Hand-over note after the visit to the online toy brand

They want a radio-controlled toy tank on mecanum wheels, with a turret that fires foam darts. Children steer it indoors by hand gestures. The brand already has the 2.4 GHz handset and wrist unit; we supply the vehicle. Volume is 50,000 a year, and they hope for about €32 ex works.

It ships ready built, because half-assembled toys come back.

- Carton room: 380 x 380 x 260 mm. Ready to run: 1.8 kg at most.
- Drives any way and spins on the spot, at 1 m/s or more on hard floor and short carpet.
- The child can change the ride height by at least 40 mm.
- Twelve shots, with the darts they already sell: 12.7 mm across, 75 mm long, 6 mm bore, 1.1 g. At least 2 m of flight from the floor, one shot a second, never more than 0.08 J.
- The turret aims at least 80° to each side.
- Lamps, sound, a puff of water mist, and a count of dart hits on the front.
- Children lean on things: 50 N on the muzzle or on a wheel, and a 4 N m twist on the turret, must break nothing. Nor may a 0.8 m drop in the carton.
- It takes their spare pack: 7.4 V, 1,200 mAh, 37 x 53 x 19 mm, with an XT30 plug on a lead. They want 20 minutes of play. The pack is charged outside the toy.
- Toy safety rules apply: a tool opens the battery door, and its screws stay with it. The toy stops within a second of losing the radio.

The maker is a toy moulder with a hand assembly line. It has no two-shot moulding and buys in its metal parts. Its people work with screwdrivers, so pieces should go in from one side.

The designer's answer:

**What a child's hand does to it**

At the 1.8 kg limit each wheel carries 1.8 × 9.81 / 4 = 4.4 N. A hand brings 50 N, so the hand sizes the structure. Running loads size the motors and the bearings. A parcel drop from the side or from below arrives at the wheels first, because they stand furthest out there.

**Changing the height without four more motors**

I put each wheel on its own arm, hinged near the middle of a narrow body. Powered arms would need 4.4 N × 94 mm = 0.41 N m each, which means four more geared motors that the price won't carry. Driving the wheels from motors in the body would take a belt or gears through every hinge. So the motor and gears go into the arm, the child sets the arm by hand, and only two wires cross the hinge, through a hollow axle.

The arm is 94 mm long and clicks in at 5, 15, 25 and 35° below level. That lifts the body by 94 × (sin 35° − sin 5°) = 45.7 mm. At 5° the length over the wheels is 2 × (22 + 94 cos 5° + 48.5) = 328 mm, inside the carton.

A ring with 36 face teeth holds the angle. Its spring presses with 5.8 N/mm × 6.8 mm = 39 N on 52° flanks at 12.5 mm radius. With a friction of 0.2 that holds about 1 N m. The toy's weight can't move the arm, but a knock clicks it round. At the lowest setting a moulded stop takes 50 N × 94 mm = 4.7 N m, or 287 N at 16.4 mm radius. On 12.6 mm² that is 23 MPa.

The axle is 15 mm across, in glass-filled nylon. At its flatted part an upward push on the wheel bends it with 50 N × 77 mm / 261 mm³ = 15 MPa. Four 1.6 mm webs across the tub join the shoulders, so that the thin floor doesn't carry this moment alone.

**Rollers without two-shot moulding**

Each 97 mm wheel has nine rollers at 45°. One roller carries the wheel through about 45° of turn and the next follows after 40°, so contact passes on without a gap. Eight rollers would leave no overlap.

A tread moulded onto a hard core is ruled out by the maker's presses. A solid soft roller would drag on its pin. So two TPE sleeves are stretched over a ribbed polypropylene core, which turns on a 2 mm steel pin. The hub's inner half pinches the pins, so nine rollers stand by themselves until the outer half goes on.

**One gear train, used five times**

A brushed 130-size motor, wound for 16,000 rpm, gives 9.1 mN m at stall. Three spur stages, 10:36, 10:36 and 10:38, make 49:1. The wheel turns at 325 rpm unloaded, or 1.65 m/s. Taking carpet drag as a tenth of the weight, each wheel needs 0.44 N × 48.5 mm = 0.02 N m. With 0.9 efficiency a stage, the current limit of 1.33 A leaves 9.1 × 49 × 0.73 × 1.33 / 2.5 = 173 mN m. Speed on carpet should stay near 1.5 m/s.

The launcher uses the same motor, pinion and two compound gears. Pinions and mating wheels alternate between acetal and PA6, all moulded. The steel output shaft is headed from wire, which forms its collar and its 6 mm hexagon without turning. At the root of the hexagon, 50 N on the wheel gives 50 × 22.4 / 22.5 = 50 MPa. Plain acetal bushes carry it; ball bearings would add eight bought pieces for a load of a few newtons.

**Twelve darts under a 260 mm lid**

A straight stack of twelve darts stands over 150 mm high, and above a barrel at 150 mm it misses the carton. A drum with its chambers on a 33.5 mm radius sinks into the turret, and the top ends at 230 mm.

Flywheels would need two motors and a pusher, and the dart's energy would follow their speed. A spring-driven air piston has its energy set by the spring. The spring gives 12 N at rest and 20 N when drawn back. With seal drag the gear pulls 24 N × 6 mm = 0.14 N m, against about 0.29 N m at the current limit. One gear draws the piston, moves the drum on by a fin and lets the piston go, so a single motor does it all. At full draw torque it still turns more than twice a second.

Each dart sits on a hollow stem, 6.35 mm at its root in the 6 mm bore. Its grip keeps the dart on in a knock, and air enters through the stem, so the chambers needn't seal.

**A turret that may be twisted**

The turret rides on a 50 mm skirt on the deck. A small gear motor drives it from the side, which leaves the neck hollow for the launcher's leads. A 4 N m twist would strip that motor's gears, so four sprung fingers in the yaw wheel slip in flutes of the neck, at an estimated 0.12 N m. Stops at 90° protect the leads. There 4 N m makes 196 N at 20.4 mm radius, or 24 MPa on the lug.

Pressing the muzzle down tries to lift the turret's rear. The hold-down force is 50 × 126 / 48.5 = 130 N, taken by the yaw wheel's solid ring between a land on the deck and a screwed retainer.

**Hits, water and current**

The front target rocks 10° onto a plunger switch, which needs no sensor circuit. The mist tank sits in the tail, with its filler outside and the disc's leads in a dry duct. The supply allows 1.2 Ah / 20 min = 3.6 A. With motors of 14,000 rpm I'd budget 3 A for everything running. The faster ones draw a seventh more for the same torque; counted on the whole 3 A, that makes 3.43 A. Every motor is current-limited, and one that stays stalled for half a second is switched off.

**Shapes for the moulds and the line**

At this volume nearly all the plastic pieces are moulded, mostly in ABS with 2 mm walls and 1° of draft. The arms part along their middle, so each arm's gearbox is loaded from above into one half and closed with five screws. These come from below, as do those of the wheels, turret and body, so the work is turned over; the maker must say whether the line can take that. The same shoulder cover fits left and right. The barrel tube is sawn from extruded stock.

The arms are laid in the tub and clamped by the shoulder covers. The turret's drive motor, the tank and the board follow. The deck comes with its turret fitted, and is held clear while its leads are plugged in. Then the wheels go on, each with one M3 screw, so a damaged wheel can be replaced without opening an arm. The battery door has two captive screws in brass inserts.

**Check against the brief**

- Carton: met ready built, 328 x 324 x 230 mm at the lowest setting, in a room of 380 x 380 x 260 mm.
- Mass: to be weighed. The budget is 1.45 kg, and heavier mouldings could bring 1.6 kg.
- Any direction and spinning: met by the four driven wheels. Speed: about 1.5 m/s straight ahead, to be timed on carpet. On a 45° diagonal only two wheels drive. A motor of 14,000 rpm, good for 1.3 m/s straight ahead, would reach 1.3 / √2 = 0.92 m/s there and miss the 1 m/s. So the shared motor is wound for 16,000 rpm, which makes 0.92 × 16 / 14 = 1.05 m/s, so close that the diagonal must be timed too. It costs an eighth of the motor's torque at the current limit.
- Height change: met, 45.7 mm for the 40 mm asked. At the highest setting the arms' outer ends clear the floor by only 22 mm.
- Twelve of their darts: met. An estimated 11 m/s gives 0.067 J and about 2.4 m from the low stance; both to be tested.
- One shot a second: met on paper, more than two. If the drum is left between two clicks after loading, the finger can meet a fin's face; the motor then stalls and is switched off. Before release the back plate's notches must be made wider and deeper, until the leaf turns the drum home from anywhere.
- Aim: met, 90° each way for the 80° asked.
- Lamps, sound and mist: provided. Hit count: to be tested with weak darts.
- 50 N on a wheel: to be tested. I estimate 250 MPa in the roller pin and up to 37 MPa in small corners of the tub, which is little margin for ABS. Those corners need larger radii or thicker walls.
- 50 N on the muzzle: to be tested. The retainer's rear screw, with only 5 mm of its length in ABS, tip included, is the weak point. It needs a boss of its own, clear of the neck screw above, and 10 mm of length.
- 4 N m twist: holds at the stops on paper, with 24 MPa against about 40 MPa for ABS; the clutch's slip is to be tested.
- Carton drop: to be tested.
- Their handset: the receiver for it isn't in the model yet; its type is to be asked of the brand.
- Their pack: fits at its nominal size, with 0.3 mm to spare in height, so we need its tolerance. Play time: 1.2 Ah / 3.43 A = 21 minutes, to be tested.
- Battery door: met. Other toy safety rules: not shown; finger traps at the arms, small parts and the darts are to be assessed. Radio loss: the drives are cut after 0.2 s; the run-out is to be tested. Even from 1.5 m/s, coasting against a tenth of the weight would take 1.5 / 0.98 = 1.5 s more, which is too long. So the controller brakes the wheel motors by shorting them, at first harder than the rollers grip. With a friction of 0.4 on rollers at 45°, the toy slows by 0.4 × 9.81 / √2 = 2.8 m/s². A freshly charged pack gives 8.4 V, and so up to 1.65 × 8.4 / 7.4 = 1.87 m/s unloaded. From there the stop takes 1.87 / 2.8 = 0.67 s, or 0.87 s in all, which leaves 0.13 s for the brake's fading near standstill.
- Price: not costed. Hand-set arms, the shared gear train, plain bushes and the single launcher motor serve it.

design.py (build123d, millimetres) builds the pieces and their assembly, and ends with product, the parts list, where each made piece names the folder of its shop programs. Part 1 of 4:

FILE: design.py
"""Radio-controlled mecanum tank with four hinged arms and a twelve-shot dart turret."""

import functools
import math

from build123d import *


# Mouldings
WALL, DRAFT, PIN_DRAFT, RIB = 2.0, 1.0, 0.6, 1.4
# Thread-forming screws of 2.6 and their bosses
SCREW_D, SCREW_L, LONG_SCREW_L, PILOT_D, CLEAR_D, BOSS_D, WELL_D, WELL_TUBE_D = 2.6, 8, 10, 2.2, 2.9, 5.4, 5.4, 7.8

# Stance: the nose points to -y, +x is the left side. The arms click in at 5, 15, 25 and 35 degrees below level.
WHEEL_R, ARM_L, HINGE_Y, ARM_X, WHEEL_X = 48.5, 94, 22, 96, 139.5
ARM_ANGLE, ARM_TRAVEL = 5, 30
HINGE_Z = WHEEL_R + ARM_L * math.sin(math.radians(ARM_ANGLE))
CORNERS = {"front left": (1, -1), "rear right": (-1, 1), "front right": (-1, -1), "rear left": (1, 1)}
WHEEL_TEETH_TURNED = {"front left": 9, "rear right": 16, "front right": 2, "rear left": 12}

# Wheel: z runs outward from its middle. A lug's corners are radial from the wheel's axis, tangential and axial from its roller.
ROLLERS, ROLLER_ANGLE, ROLLER_R, ROLLER_END_R, ROLLER_HALF = 9, 45, 9.5, 6.5, 22
ROLLER_CIRCLE = WHEEL_R - ROLLER_R
PIN_D, PIN_BORE, PIN_PRESS, ROLLER_PIN_L = 2, 2.2, 0.02, 50
TREAD_T, TREAD_GRIP, CORE_R, CORE_RIBS, CORE_END, THRUST_R, THRUST_T = 1.2, 0.1, 2.1, (0, 6.5, 13), 19.8, 3.2, 1
CORE_SEAM_T, CORE_RIB_T, CORE_RIB_FLARE, CORE_WEBS, CORE_WEB_T, CORE_WEB_DROP = 1.2, 0.7, 0.1, 4, (0.95, 0.7), 0.2
PIN_SEAT_TIGHT, PIN_SEAT_FREE = PIN_D - 0.08, PIN_D + 0.06
HUB_R, HUB_BORE_R, HUB_FACE, HUB_FLANGE, HUB_SCREW_R, HUB_PEG_D = 27, 25, 20, 18.3, 16, 4
HUB_SCREWS, HUB_PEGS, HUB_SOCKET = (60, 180, 300), (120, 240), 22.2
HUB_STAR = [(31.5, -6), (36, 17)]
LUG = [(40, 13.1, 18.3), (41.5, 17.6, 13.8), (36, 19, 12.4), (27, 14.1, 17.3), (29.5, 11.4, 20), (37, 11.4, 20), (29.8, 12.2, 21), (36.8, 12.2, 21),
       (40, 17, 21), (27, 17, 21), (40.9, 20.2, 18.8), (41.5, 20.8, 15.5), (38.5, 22.4, 15.5), (22.2, 21.5, 19.8), (21.5, 19, 18)]
LUG_CAP_R, LUG_CAP_AT = 4.7, sum(LUG[0][1:]) * math.sqrt(0.5)
LUG_KITE = [(31.5, 13.4), (35.8, 13.4), (38.4, 16.4), (30, 16.4)]
DISC_R, DISC_FACE, DISC_PLATE, SPOKES = 31, 22.6, 19.4, 5
DISC_WINDOW = [(6.8, -1.9), (16.5, -3.7), (16.5, 3.7), (6.8, 1.9)]
DISC_PRONG = [(5, 0.2), (13, 1.2), (24.2, 2.5), (24.2, 4.8), (13, 3.2), (5, 2.2)]

# Arm: x runs from the hinge to the wheel, y up, z outward from the seam.
ARM_HALF, ARM_TOP, ARM_ROOT_R, ARM_EDGE = 19, 20.5, 19.5, 2.2
ARM_FLOOR = ARM_HALF - WALL
ARM_ROOT = [(ARM_ROOT_R * math.cos(math.radians(a)), ARM_ROOT_R * math.sin(math.radians(a))) for a in range(100, 241, 10)]
ARM_OUTLINE = [*ARM_ROOT, (-5, -ARM_TOP), (111, -ARM_TOP), (119, -7.5), (119.6, 0), (119, 7.5), (111, ARM_TOP), (4, ARM_TOP)]
ARM_SCREWS = [(23, 12.8), (23, -12.8), (82, 12.8), (103, -12.8), (111.6, 0)]
ARM_PADS = [[(16, 1), (40, 1), (43, -2), (62, -2), (62, -8), (34, -8), (31, -11), (16, -11)], [(17, 6), (30, 6), (33, 9), (58, 9), (58, 15), (17, 15)],
            [(36, 3), (52, 3), (55, 6.5), (39, 6.5)], [(8, -14), (44, -14), (45, -15.4), (8, -15.4)], [(49, -14), (84, -14), (84, -15.4), (50, -15.4)],
            [(48, -10), (66, -10), (66, -13), (45, -13)]]
ARM_RAILS = [(18, 36, 1), (40, 56, 1), (60, 78, 1), (2, 56, -1), (60, 84, -1)]
ARM_GROOVES = [[(34, 14), (70, 14), (70, 11), (52, 11), (49, 8), (34, 8)], [(44, 5.5), (57, 5.5), (60, 8.5), (73, 8.5), (73, 4), (62, 4), (59, 2), (44, 2)],
               [(58, -3), (63, -3), (63, -10), (72, -10), (72, -15), (58, -15)], [(88, 15.5), (104, 15.5), (104, 11), (88, 11)],
               *[[(u, -3), (u + 2, -3), (u + 5, -9), (u + 2, -15), (u, -15), (u + 3, -9)] for u in (30, 36, 42)]]
ARM_BADGE = [(0, 9), (8.5, 3.5), (6.5, -7), (0, -7.4)]
PANEL_PLAN = [(9, -6), (15, 2), (15, 46), (12.5, 50), (12.5, 82), (7, 90)]
PANEL_CROWN = [(4, 14), (8, 20), (8, 70), (3, 78)]
PANEL_T, PANEL_TABS = 1.8, (34, 68)
CAP_R, CAP_PEG_D = 13.8, 8
CAP_BADGE = [(9.5, 0), (6, 3.6), (-6, 3.6), (-9.5, 0), (-6, -3.6), (6, -3.6)]

# Hinge: a hollow stub axle, a toothed ring and its spring
AXLE_D, AXLE_BORE, AXLE_FLATS, AXLE_START, AXLE_END = 15, 8, 11, -49, 9.5
AXLE_NOTCH, KEY_RIBS, KEY_RIB_T = (-46.5, -33.2), 4, 2.1
AXLE_SOCKET_D = 14.9  # at its mouth; it narrows as the axle does, with 0.2 of play
DETENT_TEETH, DETENT_R, DETENT_INNER_R, DETENT_FLANK, DETENT_T, DETENT_GAP, DETENT_LIFT = 36, 14, 11, 52, 3.1, 0.55, 1.4
DETENT_Z = -ARM_FLOOR + DETENT_T + DETENT_GAP
KEY_W, STOP_HALF_ANGLE, STOP_T, SOCKET_Z = 5, 14, 5, 4
DETENT_SPRING = dict(wire=1.8, outer=20, active_coils=3, free_length=20.5, fitted_length=SOCKET_Z - DETENT_Z - DETENT_GAP - DETENT_T)

# Gear train 10:36, 10:36, 10:38, with heights as in the arm
FINE, COARSE, PINION_TEETH, GEAR_TEETH, OUTPUT_TEETH, SHIFT, BACKLASH = 0.5, 0.6, 10, 36, 38, 0.4, 0.14
FINE_STEP = FINE * (PINION_TEETH + GEAR_TEETH) / 2
SECOND_U = ARM_L - COARSE * (PINION_TEETH + OUTPUT_TEETH) / 2
FIRST_U, MOTOR_U = SECOND_U - FINE_STEP, SECOND_U - 2 * FINE_STEP
PINION_Z, FIRST_Z, SECOND_Z, OUTPUT_Z = (12.2, 16.4), (5.3, 8.3, 12.8, 15.8), (2.5, 9, 12, 15.8), (-7, 3, 8, 12.8)
GEAR_PIN_L, GEAR_PIN_END = 22, 17.8
MOTOR_D, MOTOR_FLATS, MOTOR_L, MOTOR_FACE, MOTOR_SHAFT_L, MOTOR_TAB = 20, 15, 25, 10, 6.6, (-9, 3.5, -22)  # 130-size can
MOTOR_COLLAR_Z, MOTOR_COLLAR_END, MOTOR_PLAY = 5, 5.3, 0.03
SHAFT_D, SHAFT_AF, SHAFT_FOOT, SHAFT_SHOULDER, SHAFT_KNURL = 7, 6, -15, WHEEL_X - ARM_X - HUB_SOCKET - 0.2, (2, 8)
BUSH_D, BUSH_L, BUSH_FLANGE, BUSH_FLANGE_R, BUSH_KEY_W, BUSH_KEY_L = 9.6, 8, 1.5, 5.8, 1.8, 2
SHAFT_END, SHAFT_TAP, SHAFT_COLLAR_D, SHAFT_CHAMFER = WHEEL_X - ARM_X - WALL, 8, 9.6, 0.4
SHAFT_COLLAR = (OUTPUT_Z[3] - 1.5, OUTPUT_Z[3])

# Body: plans are the left half, from nose to tail.
SEAM, BELLY, DECK_Z, DECK_CROWN = 83, 53.5, 107.5, 0.05
BUMPER_PLAN = [(12.5, -106), (17, -100), (18, -80)]
NOSE_PLAN = [(14, -95), (43, -66), (45, -41), (45, -24)]
WAIST_PLAN = [(37, -40), (37, 16), (33.5, 21), (33.5, 52), (52, 69), (50, 73.5), (30, 84), (18, 85)]
QUARTER_PLAN, QUARTER_SIDE = [(36.4, 53.7), (50.8, 66.9), (49.8, 68), (35.4, 54.8)], [(50, 67), (70, 82.5), (70, 102.5), (50, 102.5)]
BULGE_PLAN, BULGE_Z = [(45, 29, 6), (45, 50, 6)], 97
PORT_AT, VISOR_SIDE, VISOR_HALF, VISOR_UNDER = (-5.5, 96), [(83.5, 92), (86, 92), (92.5, 103), (92.5, 106), (91.6, 106.8), (83.5, 106.8)], 17.5, 104.6
DECK_SIDE = [(-97, 92.6), (-50, 103.2), (22, DECK_Z)]
DECK_BAND = [(45.5, 70), (45.5, 88), (41.5, 112)]
TUB_SIDE = [(-110, 95), (-110, 72), (-86, 71.5), (-60, BELLY), (60, BELLY), (76, 64.5), (90, 69), (90, 95)]
TUB_FRONT = [(24, BELLY), (45, 66), (45.6, 74), (56, 86), (56, 95)]
SHOULDER_Y, SHOULDER_IN, SHOULDER_OUT, SHOULDER_END = 37, 32, 66, ARM_X - ARM_HALF - 0.2
SHOULDER_SLOPE = [(20, 40), (80, 40), (80, 50), (66, 61.5), (46, 76), (20, 78)]
FAIRING_SLOPE = [(20, 70), (20, 56), (36, BELLY), (54, 46.8), (80, 46.8), (80, 70)]
SHOULDER_SCREWS, SHOULDER_DIMPLE = [(43, 0), (57, 0)], (61.6, 0)
WEB_Y, WEB_T, WEB_TIE_END, WEB_FRONT = (10, 33.8), 1.6, 52.5, [(63.4, 40), (63.4, 60.3), (45, 73.6), (20, 75.5)]
DECK_SCREWS = [(31.5, -54), (-31.5, -54), (40, 68), (-40, 68)]
HEADLAMP, TAIL_LAMP = dict(wall=NOSE_PLAN[:2], at=0.55, size=(21, 6.5), z=88.8), dict(wall=WAIST_PLAN[5:7], at=0.47, size=(15, 11.5), z=95.8)
LENS_BACK, LENS_SOCKET = -WALL - 0.25, 5.65
TARGET_Y, TARGET_Z, TARGET_T = -100, SEAM + WALL + 0.3, 3.8
# The target's hinge, and the plunger switch that serves behind it and in the launcher
TARGET_TAB, TARGET_TAB_T, TARGET_HINGE, TRUNNION_D, TRUNNION_L, TARGET_TILT = 14, 3.4, (TARGET_Y + TARGET_T / 2, 75.5), 2.6, 2.6, 10
PLUNGER_SIZE, BUTTON_SIZE, BUTTON_Z, BUTTON_OUT, BUTTON_TRAVEL, SENSOR_PRESSED, SENSOR_Z = (12.8, 6.5, 5.8), (2.9, 5, 1.6), 3.6, 3.65, 3, 0.4, 77
SENSOR_AT = (0, TARGET_HINGE[0] + BUTTON_OUT - SENSOR_PRESSED + PLUNGER_SIZE[1] / 2)
TARGET_OUTLINE, TARGET_LAMP_WINDOW = [(15, 0), (16.5, 5), (16.5, 15), (10.5, 28)], [(3.5, 0.8), (7.6, 4.4), (7.6, 5)]
EYE_Z, AERIAL, AERIAL_SECTION, AERIAL_FOOT = 88, (0, -9.7, 118), (4, 1.6), 104.2
PACK_SIZE, PACK_Y, DOOR_SCREWS = (37, 53, 19), 3, [(26, 0), (-26, 0)]  # two 18500 cells
DOOR_SCREW_L, DOOR_SCREW_NECK, INSERT_D, INSERT_L, INSERT_TOP, CLIP_SIZE = 10, 6, 4, 4, 64.1, (2.3, 6, 0.6)  # M3
BOARD_SIZE, BOARD_AT, BOARD_HOLES = (52, 78, 1.6), (0, -17, 82.5), [(-15, 33), (15, 33), (-15, -2), (15, -2)]
BOARD_POSTS = [(-22, -52), (22, -52)]
# Sockets on the board: x, y and turn; and the supply's header
SOCKETS = {"front left": (22, -10, 90), "rear right": (-22, 22, 90), "front right": (-22, -10, 90), "rear left": (22, 22, 90),
           "launcher": (8, 35, 0), "yaw": (22, 35, 0), "cycle switch": (-8, 35, 0), "mist": (-22, 35, 0),
           "left lamp": (17, -35, 0), "right lamp": (-17, -35, 0), "blue lamp": (8.5, -35, 0), "speaker": (0.5, -35, 0), "hit sensor": (-8.5, -35, 0)}
PH_PITCH, PLUG_TOP, SUPPLY_AT, VH_PITCH, VH_WALL, VH_PIN_Z, VH_PLUG_L = 2, 8, (0, 23.4), 3.96, (4, 7.2), 4.9, 13.3
SPEAKER_D, SPEAKER_AT, SWITCH_SIZE, SWITCH_AT = 23, (0, -48), (15, 7, 7), (0, 49)
TANK_AF, TANK_Y, TANK_L, TANK_Z, TANK_WALL = 26, 70.5, 23, 84, 1.5
# Inside the tank and its cover
TANK_END, TANK_END_T, TANK_REBATE, MIST_D, MIST_T, MIST_SQUEEZE, MIST_DROP = 18.8, 2.2, 1, 18, 3, 0.4, 2.7
FILLER, DUCT_AT, TETHER_AT = [(x, y, 1.2) for x, y in ((-4, -10.9), (4, -10.9), (4, -7.3), (-4, -7.3))], (-9.3, -4.5), (9.3, -4.5)
WICK_D, WICK_L, WICK_FALL = 8, 17, 4.7
PACK_SOCKET, PACK_PLUG_L, PACK_PITCH, PLUG_ROOM = (10.2, 5.2, 9.4), 6, 5, 7  # XT30
PACK_JOINT_AT, PACK_LEAD_HOLE = (0.4, PACK_Y + PACK_SIZE[1] / 2 + PLUG_ROOM - 2.5, BELLY + WALL + PACK_SOCKET[0] / 2), (3, 14)

# Turret yaw
NECK_Y, NECK_R, NECK_TOP, NECK_FOOT, SPIGOT_R, NECK_SCREW_R, YAW_RANGE = 50, 25, 111.7, 99.5, 15, 10, 90
NECK_SEAT, NECK_PEG_D, RETAINER_T, RETAINER_SEAT, YAW_LUG_HALF = NECK_TOP + 3.6, 4.5, 3.9, 2.8, 12
NECK_SKIRT, COLLAR_Z, LAND_R, LAND_PLAY = DECK_Z + 0.05, (103.9, 109.3), (21, 23.5), 0.1
CLUTCH_FINGERS, CLUTCH_L, CLUTCH_T, CLUTCH_SLIT, CLUTCH_NOSE_R, CLUTCH_PRELOAD = 4, 12, 1.35, 1.2, 1.2, 0.08
FLUTES, FLUTE_R, FLUTE_FLANK = 12, 13.9, 35
YAW_MODULE, YAW_PINION_TEETH, YAW_TEETH, YAW_WHEEL_Z, YAW_BEARING = 0.8, 12, 66, (99.9, 103.5), 33
YAW_STEP = YAW_MODULE * (YAW_PINION_TEETH + YAW_TEETH) / 2
YAW_AT = (YAW_STEP * math.cos(math.radians(YAW_BEARING)), NECK_Y + YAW_STEP * math.sin(math.radians(YAW_BEARING)))
N20_SIZE, N20_FACE = (10, 12, 24), 93.7  # N20 gear motor

# Turret: y runs back along the barrel's axis, z up from it.
BARREL_Z, ELEVATION = 149.5, 2
TURRET = Pos(0, 0, BARREL_Z) * Rot(-ELEVATION, 0, 0)
SPLIT, HULL_TOP, HULL_BOTTOM, BASE_BOTTOM = -3, 13, -23, -35
HULL_PLAN = [(53.8, -48, 10), (61, -12), (61, 82, 17)]
HULL_FRONT = [(70, -20), (70, -6), (61.5, 2), (50, HULL_TOP)]
HULL_SIDE = [(-60, -20), (95, -20), (84, -5), (77, 20), (-39, 20), (-50, -2)]
BASE_PLAN, BASE_SIDE = [(30, 0), (49, 36), (49, 66), (41, 76)], [(-10, 10), (-10, -26.5), (25, BASE_BOTTOM), (90, BASE_BOTTOM), (90, 10)]
BLISTER_PLAN, BLISTER_RIBS = [(56, 16), (67.5, 28), (67.5, 60), (56, 72)], (30, 36.5, 43, 49.5, 56)
CHEEK_PLAN = [(20.5, -67), (37.5, -67), (42, -62), (42, -36), (20.5, -36)]
CHEEK_SIDE = [(-75, -10), (-10, -10), (-10, 22), (-50, 22), (-63, 19), (-67.5, 11), (-75, 11)]
CHIN_SIDE = [(-75, 10), (-75, 1), (-48, HULL_BOTTOM), (0, HULL_BOTTOM), (0, 10)]
MANTLET_PLAN = [(12.5, -66), (26, -55), (26, -36)]
POD_FAIRING = [(33, -41), (49.6, -41), (49.6, -33.5), (33, -33.5)]
STEP_PLAN, STEP_SIDE = [(17.5, -53), (35, -53), (35, -30), (17.5, -30)], [(-60, -10), (-10, -10), (-10, 33.5), (-43.5, 33.5), (-48, 25.5), (-60, 24)]
BROW_PLAN, BROW_TOP = [(12.5, -46), (17, -41), (36, -39), (36, -19)], 35
DOME_AT, BARREL_AF, MUZZLE_Y, MUZZLE_AF, MUZZLE_L = (22.3, -30.5), 22, -101.5, 25.5, 9
TAIL_STEP, TAIL_END, BARREL_COLLAR_Y = 105, 139.5, -72
TAIL_SECTION = [(12, -20), (18.8, -11), (19, SPLIT), (18.8, 4), (13, 13.5)]
TAIL_COVER_SIDE = [(78, 0), (145, 0), (145, 13), (113, 19), (108, 23), (81, 23), (78, 15)]
TURRET_SCREWS = [(side * x, y) for x, y in ((47, -4), (47, 74), (13.5, 117)) for side in (1, -1)]
POD_X, POD_OUT, POD_IN, POD_SCREWS, POD_JOINS = 58.5, 11, -8.5, [(45.8, -28), (45.8, 8)], [(-22, 24), (4, 22)]
POD_FOOT_T = 2.6
POD_OUTLINE = [(-39.5, 19.5), (-31, 36), (11, 31.5), (19.5, 18), (14.5, 9), (10, 0.5), (-2, 0.5), (-8, -4), (-39.5, -1.5)]
POD_LUGS, POD_CLIPS = [(-24, 35.2), (3, 32.3)], [(-11, 13.2), (4, 11.5)]
GUN_TIP_R, GUN_TIP_L, BARREL_TUBE_D, BARREL_TUBE_WALL, BARREL_TUBE_L = 5.9, 9, 17.6, 1.3, 87
GUN_AT, GUN_RISE, GUN_L, SMALL_GUN_AT = (-30, 26.3), 4.5, 43, (-36, 12)

# Drum and darts
CHAMBERS, DRUM_PITCH_R, TUBE_R, CHAMBER_R, FLANGE_R, FIN_R = 12, 33.5, 8.2, 6.95, 42.5, 47.8
DRUM_FACE, DRUM_JOINT, FIN_Y, SLOT_Y, DRUM_BACK, SPINE_Y, DRUM_AXLE_D = -5.5, 12.5, 23.5, 37, 68.5, -8, 5
DRUM_HUB_D, FLANGE_T, BACK_PLATE_R = 9, 1.6, 41.2
DRUM_AXLE_Y, DRUM_AXLE_KNURL, DRUM_AXLE_HEAD_D, DRUM_AXLE_HEAD_Y = -30, (-29, -21), 7, 69.1
FIN_EDGE = 8
DRUM_PEG_R, DRUM_PEG_PLAY, BACK_PLATE_RAMP = 27.3, 0.08, (2.5, 0.9)
DART_D, DART_BORE, DART_FOAM_L, DART_TIP_L, STEM_L, STEM_GRIP = 12.7, 6, 69, 6, 28, 0.35

# Launcher
MAIN_AT, MAIN_TEETH, TRAIN_BEARING, TRAIN_Z = (-5, 36), 64, 24, -16
MAIN_Z, FINGER_R, FINGER_W, FINGER_LAG, MAIN_PIN_D = (-26, -24, -20, -14.5, -9.5), 17, 3, 32, 3
SECTOR_MODULE, SECTOR_FULL, SECTOR_TEETH, SECTOR_SHIFT, SECTOR_REST, SECTOR_LEAD = 1, 12, 6, 0.3, 230, 3.2
PICKUP_TOOTH_R, PICKUP_RELIEF = 6.7, 0.35
RACK_LINE = MAIN_AT[0] - SECTOR_MODULE * (SECTOR_FULL / 2 + SECTOR_SHIFT)
RACK_BACK, RACK_Z, RACK_Y, KEEL_W, KEEL_Z = -17.5, (-19.5, -15), (-20, 50, 55), 5, (-17.3, -12.5)
CYLINDER_Y, CYLINDER_R, CYLINDER_BORE_R, CYLINDER_FLANGE_Y = (70.55, 73.4, 104), 10.9, 9.05, 86
CYLINDER_WINGS, CYLINDER_SLIDE, CYLINDER_TAKE_UP, GUIDE_FLANGE_R, GUIDE_SPIGOT_R = (29, 12), 0.9, 0.4, 7, 3
NOZZLE_RING, NOZZLE_STRETCH, NOZZLE_GROOVE, PISTON_CORD = (6, 1.5), 0.3, 1.15, 2
BUFFER_D, BUFFER_T, BUFFER_BORE, BUFFER_GIVE = 2 * CYLINDER_BORE_R + 0.2, 2, 12, 1.5
PISTON_R, PISTON_GROOVE_R, PISTON_FACE, PISTON_SEAL_Y, PISTON_END, STROKE = 8.9, 7.5, CYLINDER_Y[1] + BUFFER_T, 79, 112.5, 23.5
PISTON_SPRING = dict(wire=0.9, outer=11, active_coils=18, free_length=93, fitted_length=PISTON_END + STROKE - PISTON_FACE - WALL)
PLATE_Z, PLATE_SCREWS = -18.3, [(28, 34), (19, 62.5)]
PLATE_OUTLINE = [(6, 33), (29, 29.5), (49.5, 42), (49.5, 62), (44, 66.3), (15, 66.3), (6, 44)]
LEAF_ROOT, LEAF_PEG, LEAF_Z, LEAF_W, LEAF_T, LEAF_NOSE_R, LEAF_PRELOAD = (39.5, 69.6), (35, 69.6), -9.6, 6, 1.6, 1.9, 0.4
NOTCH_DEPTH, NOTCH_FLANK = 2, 40
BUTTON_PRESSED, RACK_RAMP_L, RACK_RAMP_ANGLE, RACK_GUIDE_L = 1.8, 6.5, 20, 10
CYCLE_SWITCH_AT = (RACK_BACK + BUTTON_PRESSED - BUTTON_OUT - PLUNGER_SIZE[1] / 2, RACK_Y[0] + RACK_RAMP_L + BUTTON_SIZE[0] / 2)
CYCLE_SWITCH_PLAN = PLUNGER_SIZE[1], PLUNGER_SIZE[0]
RACK_GUIDES, FLOOR_RIBS, FLOOR_RIB_TOP, FLOOR_STRINGER_X, FLOOR_STRINGER_TOP = (17.5, 52), (26, 64.6), -24.6, 5.2, -28.6


# ---------------------------------------------------------------- features that many pieces share

def tan(degrees):
    return math.tan(math.radians(degrees))


def polar(r, degrees, at=(0, 0)):
    return at[0] + r * math.cos(math.radians(degrees)), at[1] + r * math.sin(math.radians(degrees))


def mirrored(half):
    """A whole outline from its +x half."""
    return [*half, *[(-x, *rest) for x, *rest in reversed(half) if x]]


def oblong(x0, x1, y0, y1):
    return [(x0, y0), (x1, y0), (x1, y1), (x0, y1)]


def centred(w, h, at=(0, 0)):
    return oblong(at[0] - w / 2, at[0] + w / 2, at[1] - h / 2, at[1] + h / 2)


def regular(sides, flats, at=(0, 0)):
    return [polar(flats / 2 / math.cos(math.pi / sides), (k + 0.5) * 360 / sides, at) for k in range(sides)]


def inset(points, by):
    """The outline moved inward, side by side. A third number is a corner's radius."""
    corners = [Vector(p[:2]) for p in points]
    way = math.copysign(1, sum(a.cross(b).Z for a, b in zip(corners, corners[1:] + corners[:1])))
    normals = [Vector(0, 0, way).cross(b - a).normalized() for a, b in zip(corners, corners[1:] + corners[:1])]
    moved = [p + (m + n) * (by / (1 + m.dot(n))) for p, m, n in zip(corners, normals[-1:] + normals, normals)]
    return [(p.X, p.Y, *[r - by for r in point[2:]]) for p, point in zip(moved, points)]


def outline(points, z=0):
    corners, arcs, ends = [Vector(*p[:2], z) for p in points], [], []
    for before, corner, after, point in zip(corners[-1:] + corners, corners, corners[1:] + corners[:1], points):
        back, on, r = (before - corner).normalized(), (after - corner).normalized(), sum(point[2:])
        half = back.get_angle(on) / 2
        ends.append((corner + back * (r / tan(half)), corner + on * (r / tan(half))))
        arcs.append([Edge.make_tangent_arc(ends[-1][0], -back, ends[-1][1])] if r else [])
    return Wire([edge for arc, a, b in zip(arcs, ends, ends[1:] + ends[:1]) for edge in (*arc, Edge.make_line(a[1], b[0]))])


def stack(*levels):
    """A faceted body through outlines, each given as (z, points)."""
    return Solid.make_loft([outline(points, z) for z, points in levels], ruled=True)


def block(plan, z0, z1, wall=0, edge=0, draft=DRAFT):
    """A plan drawn from z0 to z1 with draft, its far edge chamfered; with a wall, the room inside it."""
    way = math.copysign(1, z1 - z0)
    top, edge = z1 - way * wall, max(edge - 0.6 * wall, 0)
    heights = [(z0, 0), (top - way * edge, 0), (top, edge)] if edge else [(z0, 0), (top, 0)]
    return stack(*[(z, inset(plan, wall + abs(z - z0) * tan(draft) + more)) for z, more in heights])


def across(side, x0=-100, x1=100, wall=0):
    """A side outline (y, z) drawn along x."""
    return Solid.extrude(Face(Wire.make_polygon([(x0, y, z) for y, z in inset(side, wall)])), (x1 - x0, 0, 0))


def along(front, y0=-150, y1=150, wall=0):
    """A front outline (x, z) drawn along y."""
    return Solid.extrude(Face(Wire.make_polygon([(x, y0, z) for x, z in inset(front, wall)])), (0, y1 - y0, 0))


def post(d, z0, z1, at=(0, 0), draft=PIN_DRAFT):
    """A round of diameter d at z0 that narrows toward z1."""
    plane, height = Plane((*at, z0), x_dir=(1, 0, 0), z_dir=(0, 0, z1 - z0)), abs(z1 - z0)
    return Solid.make_cone(d / 2, d / 2 - height * tan(draft), height, plane) if draft else Solid.make_cylinder(d / 2, height, plane)


def rod(d, z0, z1, at=(0, 0)):
    return post(d, z0, z1, at, 0)


def turned(profile):
    """A profile (r, z) revolved about z."""
    return Solid.revolve(Face(Wire.make_polygon([(r, 0, z) for r, z in profile])), 360, Axis.Z)


def rib(x0, x1, y0, y1, tip, root):
    """A rib or pad with this plan at its tip, growing toward its root."""
    return block(oblong(x0, x1, y0, y1), tip, root, draft=-PIN_DRAFT)


def bore(d, z0, z1, at=(0, 0), lead=0.3, draft=0):
    """A hole from its mouth at z0, with a lead-in."""
    way = math.copysign(lead, z1 - z0)
    return turned([(0, z0), (d / 2 + lead, z0), (d / 2, z0 + way), (d / 2 - abs(z1 - z0) * tan(draft), z1), (0, z1)]).moved(Pos(*at))


def boss(at, face, root):
    return post(BOSS_D, face, root, at, -PIN_DRAFT)


def pilot(at, face, end):
    return bore(PILOT_D, face, end, at, draft=PIN_DRAFT)


def well_tube(at, face, outside):
    return post(WELL_TUBE_D, face, outside, at, -PIN_DRAFT)


def well(at, face, outside):
    """The room for a screw's head and shank, from the joint's face to the outside."""
    seat = face + math.copysign(WALL, outside - face)
    mouth = WELL_D / 2 + abs(outside - seat) * tan(PIN_DRAFT)
    return turned([(0, face), (CLEAR_D / 2, face), (CLEAR_D / 2, seat), (WELL_D / 2, seat), (mouth, outside), (0, outside)]).moved(Pos(*at))


def within(skin, features):
    """Bosses and ribs, trimmed to a shell's skin."""
    return [solid for feature in features for solid in (feature & skin).solids()]


def both_sides(features):
    return [*features, *[feature.mirror(Plane.YZ) for feature in features]]


def gear_face(module, teeth, shift, phase=0, count=None):
    """Involute teeth of 20 degrees, the first at the angle phase; count leaves a sector."""
    pitch_r = module * teeth / 2
    base_r, root_r, tip_r = pitch_r * math.cos(math.radians(20)), pitch_r + module * (shift - 1.25), pitch_r + module * (shift + 0.9)
    involute = lambda r: math.sqrt(max((r / base_r) ** 2 - 1, 0)) - math.acos(min(base_r / r, 1))
    half = lambda r: math.degrees((math.pi / 2 + 2 * shift * tan(20) - BACKLASH / 2) / teeth + involute(pitch_r) - involute(r))
    radii, edges, ends = (root_r, (root_r + tip_r) / 2 + 0.1 * module, tip_r), [], []
    for k in range(count or teeth):
        middle = phase + k * 360 / teeth
        rise, fall = [polar(r, middle - half(r)) for r in radii], [polar(r, middle + half(r)) for r in reversed(radii)]
        edges += [Edge.make_three_point_arc(*rise), Edge.make_line(rise[-1], fall[0]), Edge.make_three_point_arc(*fall)]
        ends.append((rise[0], fall[-1]))
    edges += [Edge.make_line(a[1], b[0]) for a, b in zip(ends, ends[1:])]
    closing = polar(root_r, phase + ((count or teeth) - 1 + teeth) * 180 / teeth)
    return Face(Wire([*edges, Edge.make_three_point_arc(ends[-1][1], closing, ends[0][0])]))


def toothed(module, teeth, shift, z0, z1, phase=0, count=None):
    return Solid.extrude(gear_face(module, teeth, shift, phase, count).moved(Pos(0, 0, z0)), (0, 0, z1 - z0))


def handed(part, hand):
    """The piece as drawn for the right hand (1), or its mirror image (-1)."""
    with BuildPart() as piece:
        add(part)
        if hand < 0:
            mirror(about=Plane.XZ, mode=Mode.REPLACE)
    return piece.part


# ---------------------------------------------------------------- wheels

def roller_place(k, hand):
    """Roller k on its wheel, with z along its pin."""
    return Rot(0, 0, -hand * k * 360 / ROLLERS) * Pos(ROLLER_CIRCLE, 0, 0) * Rot(hand * ROLLER_ANGLE, 0, 0)


def tread_r(z):
    """The radius of a roller at z from its middle."""
    sag, half = ROLLER_R - ROLLER_END_R, ROLLER_HALF - 0.5
    bend = (half ** 2 + sag ** 2) / (2 * sag)
    return ROLLER_R - bend + math.sqrt(bend ** 2 - z ** 2)


def make_roller_half():
    """A soft sleeve, stretched over the core; its lip lies behind the core's thrust flange, clear of the hub."""
    lip, end = ROLLER_HALF - THRUST_T, ROLLER_HALF - 0.3
    with BuildPart() as roller:
        with BuildSketch(Plane.XZ):
            with BuildLine():
                tread = ThreePointArc([(tread_r(z), z) for z in (0.3, lip / 2, lip + 0.2)])
                inside = ThreePointArc([(tread_r(z) - TREAD_T, z) for z in (0, CORE_END / 2, CORE_END)])
                Polyline(tread @ 1, (ROLLER_END_R - 0.5, end), (THRUST_R + 0.4, end), (THRUST_R + 0.2, lip), (CORE_R + 0.3, lip), (CORE_R + 0.3, CORE_END), inside @ 1)
                Polyline(inside @ 0, (ROLLER_R - 0.3, 0), tread @ 0)
            make_face()
        revolve(axis=Axis.Z)
    return roller.part


def core_bore(way):
    return bore(PIN_BORE, way * ROLLER_HALF, 0)


def make_roller_core():
    """The roller's bearing: it runs on the pin, takes the thrust on its end flanges, and carries the sleeves on ring ribs.
    Webs between the ribs, clear of the sleeves, pass the load out to the pin's ends."""
    tip = lambda z: (tread_r(z) - TREAD_T + TREAD_GRIP, z)
    (seam, *ribs), (web_root, web_tip) = CORE_RIBS, CORE_WEB_T
    edge, root = CORE_RIB_T / 2, CORE_RIB_T / 2 + CORE_RIB_FLARE
    last = CORE_END - root
    half = [tip(seam + CORE_SEAM_T / 2), (CORE_R, seam + CORE_SEAM_T / 2 + CORE_RIB_FLARE),
            *[p for z in (*ribs, last) for p in ((CORE_R, z - root), tip(z - edge), tip(z + edge), (CORE_R, z + root))],
            (CORE_R, ROLLER_HALF - THRUST_T), (THRUST_R, ROLLER_HALF - THRUST_T), (THRUST_R, ROLLER_HALF - 0.4), (THRUST_R - 0.4, ROLLER_HALF), (0, ROLLER_HALF)]
    crest = [*[(tread_r(z) - TREAD_T - CORE_WEB_DROP, z) for z in (*CORE_RIBS, last)], (0, last)]
    web = block([(0, -web_root / 2), (ROLLER_R, -web_tip / 2), (ROLLER_R, web_tip / 2), (0, web_root / 2)], -ROLLER_HALF, ROLLER_HALF, draft=0)
    web &= turned([*crest, *[(r, -z) for r, z in reversed(crest) if z]])
    with BuildPart() as core:
        add(turned([*half, *[(r, -z) for r, z in reversed(half)]]))
        with PolarLocations(0, CORE_WEBS):
            add(web)
        add([core_bore(way) for way in (1, -1)], mode=Mode.SUBTRACT)
    return core.part


def hub_lug(rise=0):
    """The faceted tooth that takes one end of a pin; with a rise, also the space above it."""
    with BuildPart() as lug:
        ConvexPolyhedron([*LUG, *[(r, t, z + rise) for r, t, z in LUG if rise]])
    return lug.part


def lug_cap():
    """The round end that faces a roller."""
    return roller_place(0, -1) * Pos(0, 0, LUG_CAP_AT) * Solid.make_sphere(LUG_CAP_R, Plane.XY.rotated((0, 0, 180)), 0, 90)


def over_cap():
    """Steps the mould's parting down to the cap's widest line."""
    cap = roller_place(0, -1) * Pos(0, 0, LUG_CAP_AT)
    x, y, z = cap.position
    return rod(2 * LUG_CAP_R + 0.6, z, z + 8, (x, y)) & (cap * rod(30, 0, 15))


def pin_seat(width):
    """Funnelled toward the seam, so that the two halves find and trap the pin."""
    end, r = (ROLLER_PIN_L / 2 + 0.1) * math.sqrt(0.5), width / 2
    off = PIN_SEAT_FREE / 2 * math.sqrt(0.5)
    corners = [(end - off, end + off), (end + off, end - off), (end + off + 0.1, 9), (9 - 2 * off, 9)]
    funnel = [(t, t - drop, flare) for t in (end + off - 0.1, 12) for drop, flare in ((1.6, -0.05), (8, 1.1))]
    with BuildPart() as seat:
        ConvexPolyhedron([(ROLLER_CIRCLE + side * (r + (end + off - z) * tan(PIN_DRAFT)), t, z) for t, z in corners for side in (1, -1)])
        ConvexPolyhedron([(ROLLER_CIRCLE + side * (r + flare), t + flare / 5, z) for t, z, flare in funnel for side in (1, -1)])
    return seat.part


@functools.cache
def hub_half(seat_width):
    """What both halves share: web, drum, star flange and lugs."""
    star = [polar(r, a + k * 360 / ROLLERS) for k in range(ROLLERS) for r, a in HUB_STAR]
    with BuildPart() as hub:
        add(post(2 * HUB_R, 0, HUB_FLANGE, draft=-DRAFT))
        add(block(star, HUB_FACE, HUB_FLANGE))
        with PolarLocations(0, ROLLERS):
            add([hub_lug(), lug_cap()])
            add([pin_seat(seat_width), block(LUG_KITE, HUB_FACE + 1, HUB_FACE - 0.4, draft=12)], mode=Mode.SUBTRACT)
        add(turned([(0, WALL), (HUB_BORE_R - 0.2, WALL), (HUB_BORE_R, HUB_FACE - 0.4), (HUB_BORE_R + 0.4, HUB_FACE),
                    (DISC_R + 0.1, HUB_FACE), (DISC_R + 0.3, DISC_FACE), (0, DISC_FACE)]), mode=Mode.SUBTRACT)
    return hub.part


def make_hub_outer(hand):
    with BuildPart() as hub:
        add(hub_half(PIN_SEAT_FREE))
        # Bosses, the disc's key, peg holes and the hole of the axle screw
        add([*[boss(polar(HUB_SCREW_R, a), SCREW_L, WALL) for a in HUB_SCREWS], rib(HUB_BORE_R - 1.8, HUB_R - 1, -RIB / 2, RIB / 2, DISC_PLATE - 1.6, WALL)])
        add([pilot(polar(HUB_SCREW_R, a), 0, SCREW_L) for a in HUB_SCREWS], mode=Mode.SUBTRACT)
        add([rod(3.4, 0, WALL), *[bore(HUB_PEG_D + 0.1, 0, WALL, polar(HUB_SCREW_R, a)) for a in HUB_PEGS]], mode=Mode.SUBTRACT)
    return handed(hub.part, -hand)


def make_hub_inner(hand):
    """Its seats pinch the pins, so that the rollers stand until the outer half is on."""
    with BuildPart() as hub:
        add(hub_half(PIN_SEAT_TIGHT))
        # Hexagon socket, its ribs and two pegs
        add(post(10.4, HUB_SOCKET, WALL, draft=-PIN_DRAFT))
        with PolarLocations(0, 3):
            add(rib(4.5, HUB_BORE_R + 0.6, -RIB / 2, RIB / 2, 10, WALL))
        add([turned([(0, 0), (HUB_PEG_D / 2, 0), (HUB_PEG_D / 2, -1.6), (HUB_PEG_D / 2 - 0.4, -2), (0, -2)]).moved(Pos(*polar(HUB_SCREW_R, a))) for a in HUB_PEGS])
        add(stack((WALL, regular(6, SHAFT_AF + 0.06)), (HUB_SOCKET - 0.5, regular(6, SHAFT_AF + 0.42)), (HUB_SOCKET, regular(6, SHAFT_AF + 1.2))), mode=Mode.SUBTRACT)
        add([rod(3.4, 0, WALL), *[rod(CLEAR_D, 0, WALL, polar(HUB_SCREW_R, a)) for a in HUB_SCREWS]], mode=Mode.SUBTRACT)
    return handed(hub.part, -hand)


def make_wheel_disc():
    skirt_r, under = HUB_BORE_R - 0.15, DISC_PLATE - 1.5
    with BuildPart() as disc:
        with BuildSketch(Plane.XZ):
            with BuildLine():
                rim = ThreePointArc((DISC_R, HUB_FACE + 0.6), (DISC_R - 2.6, DISC_FACE), (DISC_R - 5.2, HUB_FACE + 1.2))
                Polyline(rim @ 1, (DISC_R - 7.4, HUB_FACE + 1), (DISC_R - 8.2, DISC_PLATE), (0, DISC_PLATE), (0, under), (skirt_r - 1.6, under), (skirt_r - 1.5, HUB_FACE - 3),
                         (skirt_r - 0.4, HUB_FACE - 3), (skirt_r, HUB_FACE - 2.6), (skirt_r, HUB_FACE), (DISC_R, HUB_FACE), rim @ 0)
            make_face()
        revolve(axis=Axis.Z)
        add(post(10.4, DISC_PLATE, DISC_FACE - 0.6, draft=12))
        with PolarLocations(0, SPOKES, 180 / SPOKES):
            add([block([(u, side * v) for u, v in DISC_PRONG], DISC_PLATE, HUB_FACE + 1.4, draft=6) for side in (1, -1)])
            add(block(oblong(15, 24.5, -0.7, 0.7), DISC_PLATE, HUB_FACE + 0.6, draft=6))
        with PolarLocations(0, SPOKES):
            add(block(DISC_WINDOW, DISC_PLATE, under, draft=3), mode=Mode.SUBTRACT)
        # The notch for the hub's key, and the well of the axle screw, whose head clamps disc and hub to the shaft
        add(block(centred(6, RIB + 0.2, (skirt_r, 0)), under, HUB_FACE - 4, draft=-DRAFT), mode=Mode.SUBTRACT)
        add(post(8.6, WALL, under, draft=-PIN_DRAFT))
        add([post(5.9, 2 * WALL, DISC_FACE, draft=-PIN_DRAFT), rod(3.4, WALL, 2 * WALL)], mode=Mode.SUBTRACT)
    return disc.part


# ---------------------------------------------------------------- arms

def arm_outline(by, z):
    points = [(x, y, z) for x, y in inset(ARM_OUTLINE, by)]
    root = points[:len(ARM_ROOT)]
    return Wire([Edge.make_three_point_arc(root[0], root[len(root) // 2], root[-1]), *Wire.make_polygon([*points[len(root) - 1:], root[0]], close=False).edges()])


def arm_slice(by, z0, z1):
    return Solid.extrude(Face(arm_outline(by, z0)), (0, 0, z1 - z0))


@functools.cache
def arm_skin(side, wall=0):
    """The outer (1) or inner (-1) half of an arm; with a wall, its room."""
    top, edge = ARM_HALF - wall, ARM_EDGE - 0.6 * wall
    return Solid.make_loft([arm_outline(wall + z * tan(DRAFT) + more, side * z) for z, more in ((0, 0), (top - edge, 0), (top, edge))], ruled=True)


def arm_badge(side, by=0, proud=1.5):
    """The six-sided shield on the arm's tip."""
    shield = [(v, z) for z, v in inset(mirrored(ARM_BADGE), by)]
    return across(shield, 118, 125) & block(oblong(100, 119.4 + proud, -15, 15), 0, side * 12, draft=2)


def panel_tab(u, gap=0):
    """A dovetail that the two shells trap."""
    return inset([(u - 3, ARM_TOP + 1), (u - 5, ARM_TOP - 2.6), (u + 5, ARM_TOP - 2.6), (u + 3, ARM_TOP + 1)], -gap)


def motor_can(grow, z0, z1, draft=0):
    """The section of a 130 motor, flats across x."""
    return post(MOTOR_D + 2 * grow, z0, z1, draft=draft) & block(centred(MOTOR_FLATS + 2 * grow, 30), z0, z1, draft=draft)


def motor_collar():
    """Centres the can at its pinion end, and is open toward the first gear."""
    grow = MOTOR_PLAY - (ARM_FLOOR - MOTOR_FACE) * tan(PIN_DRAFT)
    with BuildPart() as collar:
        add(motor_can(RIB, MOTOR_COLLAR_Z, ARM_FLOOR, -PIN_DRAFT) & block(oblong(-15, MOTOR_COLLAR_END, -15, 15), MOTOR_COLLAR_Z, ARM_FLOOR, draft=-PIN_DRAFT))
        add([motor_can(grow, ARM_FLOOR, MOTOR_COLLAR_Z, -PIN_DRAFT), motor_can(0.6, MOTOR_COLLAR_Z, MOTOR_COLLAR_Z + 1.2, 30)], mode=Mode.SUBTRACT)
        add([rib(-2.7, -1.3, way * 5, way * (MOTOR_D / 2 + 0.5), MOTOR_FACE + 0.05, ARM_FLOOR) for way in (1, -1)])
    return Pos(MOTOR_U, 0) * collar.part


def bush_keyway(face, way):
    """In the end of a bush's boss."""
    return block(oblong(ARM_L, ARM_L + BUSH_D, -BUSH_KEY_W / 2 - 0.15, BUSH_KEY_W / 2 + 0.15), face, face + way * (BUSH_KEY_L + 0.2))


def arm_shell(side):
    with BuildPart() as shell:
        add([arm_skin(side), arm_badge(side)])
        first = 0 if side > 0 else ARM_RAILS[0][0]  # the inner rails leave room for the tub's sleeve
        add([block(oblong(max(u0, first), u1, up * (ARM_TOP - 4), up * (ARM_TOP - 1.2)), side * (ARM_HALF - 1.4), side * (ARM_HALF + 0.7), draft=10) for u0, u1, up in ARM_RAILS])
        add(arm_skin(side, WALL), mode=Mode.SUBTRACT)
        add(arm_badge(side, 2.6, 3) - block(oblong(100, 119.7, -15, 15), 0, side * 12, draft=2), mode=Mode.SUBTRACT)
    return shell.part


@functools.cache
def arm_outer_shell():
    with BuildPart() as shell:
        add(arm_shell(1))
        add([block(pad, ARM_HALF - 0.4, ARM_HALF + 0.7, draft=15) for pad in ARM_PADS])
        add(post(BUSH_D + 5, ARM_HALF, ARM_HALF + 1.8, (ARM_L, 0), 10))
        # Lip, bosses, axle socket, motor collar and pin seats
        add(arm_slice(1.05, -1.5, 0) - arm_slice(WALL, -1.5, 0))
        add([boss(at, 0, ARM_FLOOR) for at in ARM_SCREWS])
        add([post(AXLE_D + 5.3, SOCKET_Z, ARM_FLOOR, draft=-PIN_DRAFT), post(BUSH_D + 4, OUTPUT_Z[3] + BUSH_FLANGE + 0.2, ARM_FLOOR, (ARM_L, 0), -DRAFT)])
        add([rod(5, FIRST_Z[3] + 0.2, ARM_FLOOR, (u, 0)) for u in (FIRST_U, SECOND_U)])
        for way in (1, -1):
            add(within(arm_skin(1, 1), [rib(-RIB / 2, RIB / 2, way * (DETENT_R + 0.5), way * ARM_TOP, 0, ARM_FLOOR)]))
        add(motor_collar())
        add([bore(AXLE_SOCKET_D, SOCKET_Z, ARM_FLOOR, lead=0.5, draft=PIN_DRAFT), block(oblong(4, 12, -2, 2), ARM_FLOOR, SOCKET_Z, draft=-DRAFT)], mode=Mode.SUBTRACT)
        add([*[pilot(at, 0, ARM_FLOOR - 3) for at in ARM_SCREWS], *[bore(PIN_D + 0.05, FIRST_Z[3] + 0.2, GEAR_PIN_END + 0.1, (u, 0)) for u in (FIRST_U, SECOND_U)]], mode=Mode.SUBTRACT)
        add([bore(BUSH_D, OUTPUT_Z[3] + BUSH_FLANGE + 0.2, ARM_HALF + 2, (ARM_L, 0), draft=PIN_DRAFT), bore(CAP_PEG_D, ARM_HALF, ARM_FLOOR)], mode=Mode.SUBTRACT)
        add(bush_keyway(OUTPUT_Z[3] + BUSH_FLANGE + 0.2, 1), mode=Mode.SUBTRACT)
        add([block(panel_tab(u, 0.15), -2, 4.2) for u in PANEL_TABS], mode=Mode.SUBTRACT)
    return shell.part


def make_arm_outer(hand):
    return handed(arm_outer_shell(), hand)


@functools.cache
def arm_inner_shell():
    floor, motor = -ARM_FLOOR, Pos(MOTOR_U, 0)
    pins = {(FIRST_U, 0): FIRST_Z[0] - 0.2, (SECOND_U, 0): SECOND_Z[0] - 0.2}
    with BuildPart() as shell:
        add(arm_shell(-1))
        add([block(groove, -ARM_HALF, -ARM_HALF + 1, draft=10) for groove in [*ARM_GROOVES, regular(6, 9.4, ARM_SCREWS[4])]], mode=Mode.SUBTRACT)
        # Rebate, screw wells, motor cradle, pin posts, key ribs and hinge stops
        add(arm_slice(0.95, -1.7, 0), mode=Mode.SUBTRACT)
        add([well_tube(at, 0, floor) for at in ARM_SCREWS])
        add([motor * motor_can(1.3, 0, floor, -DRAFT), *[post(4.2, top, floor, at, -DRAFT) for at, top in pins.items()]])
        add([rib(MOTOR_U + 8, FIRST_U, -1.7, 1.7, 0, floor), rib(FIRST_U, SECOND_U, -RIB / 2, RIB / 2, -5, floor), post(BUSH_D + 3.6, OUTPUT_Z[0] - BUSH_FLANGE - 0.2, floor, (ARM_L, 0), -PIN_DRAFT)])
        add(within(arm_skin(-1, 1), [rib(way * (KEY_W / 2 + 0.25), way * (KEY_W / 2 + 1.65), up * (DETENT_R + 0.3), up * ARM_TOP, -3, floor) for way in (1, -1) for up in (1, -1)]))
        for angle, way, length in ((ARM_ANGLE - STOP_HALF_ANGLE, -1, 5.5), (ARM_ANGLE + ARM_TRAVEL + STOP_HALF_ANGLE, 1, 7.2)):
            add(within(arm_skin(-1, 1), [Rot(0, 0, angle) * block(oblong(DETENT_R + 0.3, DETENT_R + length, 0, way * STOP_T), floor, floor + 3, draft=0)]))
        add([motor * motor_can(0.05, MOTOR_FACE - MOTOR_L, 0.1, -PIN_DRAFT), rod(10.4, floor, MOTOR_FACE - MOTOR_L, (MOTOR_U, 0)),
             block(oblong(MOTOR_U - 12, MOTOR_U - 6, -5.5, 5.5), floor, 0.1, draft=-DRAFT)], mode=Mode.SUBTRACT)
        add([well(at, 0, -ARM_HALF) for at in ARM_SCREWS], mode=Mode.SUBTRACT)
        add([bore(PIN_D - PIN_PRESS, top, GEAR_PIN_END - GEAR_PIN_L, at) for at, top in pins.items()], mode=Mode.SUBTRACT)
        add([bore(AXLE_D + 0.2, floor, -ARM_HALF), bore(BUSH_D, OUTPUT_Z[0] - BUSH_FLANGE - 0.2, floor, (ARM_L, 0), draft=PIN_DRAFT)], mode=Mode.SUBTRACT)
        add(bush_keyway(OUTPUT_Z[0] - BUSH_FLANGE - 0.2, -1), mode=Mode.SUBTRACT)
        add([block(panel_tab(u, 0.15), 2, -4.2) for u in PANEL_TABS], mode=Mode.SUBTRACT)
    return shell.part


def make_arm_inner(hand):
    return handed(arm_inner_shell(), hand)


def make_arm_panel():
    """Drawn as it lies on an arm; the mould parts on the arm's seam."""
    flat = Plane((0, ARM_TOP, 0), x_dir=(0, 0, 1), z_dir=(0, 1, 0))
    lens = lambda top: [(ARM_TOP, 0), (ARM_TOP + 0.16, 16), (top - 0.3, 16), (top, 0), (top - 0.3, -16), (ARM_TOP + 0.16, -16)]
    with BuildPart() as panel:
        for plan, top in ((PANEL_PLAN, ARM_TOP + PANEL_T), (PANEL_CROWN, ARM_TOP + PANEL_T + 0.8)):
            pointed = mirrored([(0, plan[0][1] - 0.3), *plan, (0, plan[-1][1] + 0.3)])
            add((flat * block(pointed, 0, 4, draft=0)) & across(lens(top), -10, 100))
        add([block(panel_tab(u), 0, way * 4) for u in PANEL_TABS for way in (1, -1)])
    return panel.part

def make_hinge_cap():
    with BuildPart() as cap:
        add(turned([(0, 0), (CAP_R, 0), (CAP_R - 0.1, 1.2), (CAP_R - 1, 2.4), (CAP_R - 2, 2.4), (CAP_R - 2.6, 1.6), (0, 1.6)]))
        with PolarLocations(CAP_R - 1.2, 4):
            add(block(centred(4, 1), 1.8, 2.5, draft=-15), mode=Mode.SUBTRACT)
        add(block(CAP_BADGE, 1.6, 2.5, draft=25))
        add([block([(-4, way * 4.8), (4, way * 4.8), (0, way * 9.6)], 1.6, 2.1, draft=25) for way in (1, -1)])
        add(turned([(2.6, 0), (CAP_PEG_D / 2 - 0.05, 0), (CAP_PEG_D / 2 - 0.05, -2.2), (CAP_PEG_D / 2 - 0.3, -2.6), (2.7, -2.6)]))
    return cap.part


def detent_tooth(way):
    """One face tooth."""
    spread = tan(90 / DETENT_TEETH)
    rise = spread * tan(DETENT_FLANK)
    with BuildPart() as tooth:
        ConvexPolyhedron([(r, side * spread * (r - z / rise), way * z) for r in (DETENT_INNER_R, DETENT_R - 0.2) for z in (-DETENT_GAP, 0.66 * rise * r) for side in (1, -1)])
    return tooth.part


def axle_flats():
    return [along(oblong(way * AXLE_FLATS / 2, way * AXLE_D, *AXLE_NOTCH), -AXLE_D, AXLE_D) for way in (1, -1)]


def make_stub_axle():
    """Keyed in the shoulder by two flats."""
    r, face = AXLE_D / 2, DETENT_Z - DETENT_GAP
    with BuildPart() as axle:
        add(turned([(0, AXLE_START), (r - 0.7, AXLE_START), (r - 0.28, AXLE_START + 0.5), (r, -ARM_FLOOR), (DETENT_R, -ARM_FLOOR), (DETENT_R, face),
                    (r, face), (r - 0.22, AXLE_END - 0.5), (r - 0.7, AXLE_END), (0, AXLE_END)]))
        add(block([polar(DETENT_R - 1, -STOP_HALF_ANGLE), polar(DETENT_R + 4.5, -STOP_HALF_ANGLE), polar(DETENT_R + 4.5, STOP_HALF_ANGLE), polar(DETENT_R - 1, STOP_HALF_ANGLE)], -ARM_FLOOR, face, draft=0))
        with Locations((0, 0, DETENT_Z)), PolarLocations(0, DETENT_TEETH):
            add(detent_tooth(1))
        add([post(AXLE_BORE, -ARM_FLOOR, end, draft=-PIN_DRAFT) for end in (AXLE_START, AXLE_END)], mode=Mode.SUBTRACT)
        add(axle_flats(), mode=Mode.SUBTRACT)
    return axle.part


def make_detent_ring():
    with BuildPart() as ring:
        add(rod(2 * DETENT_R, DETENT_GAP, DETENT_GAP + DETENT_T))
        with PolarLocations(0, DETENT_TEETH):
            add(detent_tooth(-1))
        add([block(oblong(-KEY_W / 2, KEY_W / 2, way * (DETENT_R - 0.6), way * (DETENT_R + 3)), DETENT_GAP, -DETENT_Z - DETENT_LIFT, draft=PIN_DRAFT) for way in (1, -1)])
        add(bore(AXLE_D + 0.2, DETENT_GAP, DETENT_GAP + DETENT_T), mode=Mode.SUBTRACT)
    return ring.part


def make_coil_spring(wire, outer, fitted_length, **_):
    with BuildPart() as spring:
        with BuildSketch():
            Circle(outer / 2)
            Circle(outer / 2 - wire, mode=Mode.SUBTRACT)
        extrude(amount=fitted_length)
    return spring.part


# ---------------------------------------------------------------- gears and shafts

def make_motor_pinion():
    with BuildPart() as pinion:
        extrude(gear_face(FINE, PINION_TEETH, SHIFT), PINION_Z[1] - PINION_Z[0])
        add(bore(PIN_D - PIN_PRESS, 0, PINION_Z[1] - PINION_Z[0], lead=0.2), mode=Mode.SUBTRACT)
    return pinion.part


def make_first_gear():
    with BuildPart() as gear:
        add(post(3.8, FIRST_Z[1], FIRST_Z[0]))
        add(toothed(FINE, PINION_TEETH, SHIFT, *FIRST_Z[1:3]))
        add(toothed(FINE, GEAR_TEETH, -SHIFT, *FIRST_Z[2:], 180 / GEAR_TEETH))
        add(bore(PIN_BORE - 0.08, FIRST_Z[3], FIRST_Z[0], lead=0.2), mode=Mode.SUBTRACT)
    return gear.part


def make_second_gear():
    with BuildPart() as gear:
        add(toothed(COARSE, PINION_TEETH, SHIFT, *SECOND_Z[:2]))
        add(toothed(FINE, GEAR_TEETH, -SHIFT, *SECOND_Z[1:3], 180 / GEAR_TEETH))
        add(post(4.1, *SECOND_Z[2:]))
        add(rod(PIN_BORE - 0.08, SECOND_Z[0], SECOND_Z[3]), mode=Mode.SUBTRACT)
    return gear.part


def make_output_gear():
    (foot, low, high, _), top = OUTPUT_Z, SHAFT_COLLAR[0]
    with BuildPart() as gear:
        add(toothed(COARSE, OUTPUT_TEETH, -SHIFT, low, high, 180 / OUTPUT_TEETH))
        add([post(17.4, low, low + 1.4, draft=5), post(17.4, high, high - 1.4, draft=5)], mode=Mode.SUBTRACT)
        add([post(9.8, low + 1.4, foot), post(9.8, high - 1.4, top)])
        # A straight seat on the knurl, relieved toward both ends
        add([rod(SHAFT_D - 0.05, low, high), bore(SHAFT_D + 0.5, foot, low, draft=PIN_DRAFT), bore(SHAFT_D + 0.4, top, high, draft=PIN_DRAFT)], mode=Mode.SUBTRACT)
    return gear.part


def make_shaft_bush():
    """Keyed in its boss, and captive by its flange between the boss and the gear or collar."""
    with BuildPart() as bush:
        add([rod(2 * BUSH_FLANGE_R, 0, BUSH_FLANGE), post(BUSH_D - 0.05, BUSH_FLANGE, BUSH_L)])
        add(block(oblong(BUSH_D / 2 - 0.6, BUSH_FLANGE_R - 0.2, -BUSH_KEY_W / 2, BUSH_KEY_W / 2), BUSH_FLANGE, BUSH_FLANGE + BUSH_KEY_L))
        add(bore(SHAFT_D + 0.3, BUSH_L, 0, draft=PIN_DRAFT), mode=Mode.SUBTRACT)
    return bush.part


def shaft_profile():
    """The wheel shaft's outline, over the corners of its hexagon."""
    r, corner_r, (under, over) = SHAFT_D / 2, SHAFT_AF / math.sqrt(3), SHAFT_COLLAR
    return [(0, SHAFT_FOOT), (r - SHAFT_CHAMFER, SHAFT_FOOT), (r, SHAFT_FOOT + SHAFT_CHAMFER), (r, under), (SHAFT_COLLAR_D / 2, under), (SHAFT_COLLAR_D / 2, over), (r, over),
            (r, SHAFT_SHOULDER), (corner_r, SHAFT_SHOULDER), (corner_r, SHAFT_END - 2 * SHAFT_CHAMFER), (corner_r - 2 * SHAFT_CHAMFER, SHAFT_END), (0, SHAFT_END)]


def make_wheel_shaft():
    """Knurled under its gear, which is pressed up to the collar; the collar lies behind the outer bush, and keeps the wheel on."""
    with BuildPart() as shaft:
        add(turned(shaft_profile()))
        with BuildSketch(Plane.XY.offset(SHAFT_SHOULDER)):
            Circle(SHAFT_D)
            RegularPolygon(SHAFT_AF / 2, 6, major_radius=False, mode=Mode.SUBTRACT)
        extrude(amount=SHAFT_END - SHAFT_SHOULDER, mode=Mode.SUBTRACT)
        with Locations((0, 0, SHAFT_END - SHAFT_TAP)):
            add(turned([(0, SHAFT_TAP), (1.5, SHAFT_TAP), (1.5, 0), (1.25, 0), (1.25, -2), (0, -2.75)]), mode=Mode.SUBTRACT)
    return shaft.part


# ---------------------------------------------------------------- standard parts

def make_screw(length):
    with BuildPart() as screw:
        add(turned([(0, -length), (0.25, -length), (SCREW_D / 2, 2.08 - length), (SCREW_D / 2, 0), (2.45, 0), (2.45, 1.25), (1.65, 2.16), (0, 2.16)]))
    return screw.part


def make_wheel_screw():
    with BuildPart() as screw:
        add(turned([(0, -12), (1.5, -12), (1.5, 0), (2.8, 0), (2.8, 1.4), (1.9, 2.4), (0, 2.4)]))
    return screw.part


def make_door_screw():
    """Necked, so that it turns freely in its clip and stays with the door."""
    neck_r = CLIP_SIZE[0] / 2
    with BuildPart() as screw:
        add(turned([(0, -DOOR_SCREW_L), (1.5, -DOOR_SCREW_L), (1.5, -DOOR_SCREW_NECK), (neck_r, -DOOR_SCREW_NECK), (neck_r, 0), (2.8, 0), (2.8, 1.4), (1.9, 2.4), (0, 2.4)]))
    return screw.part
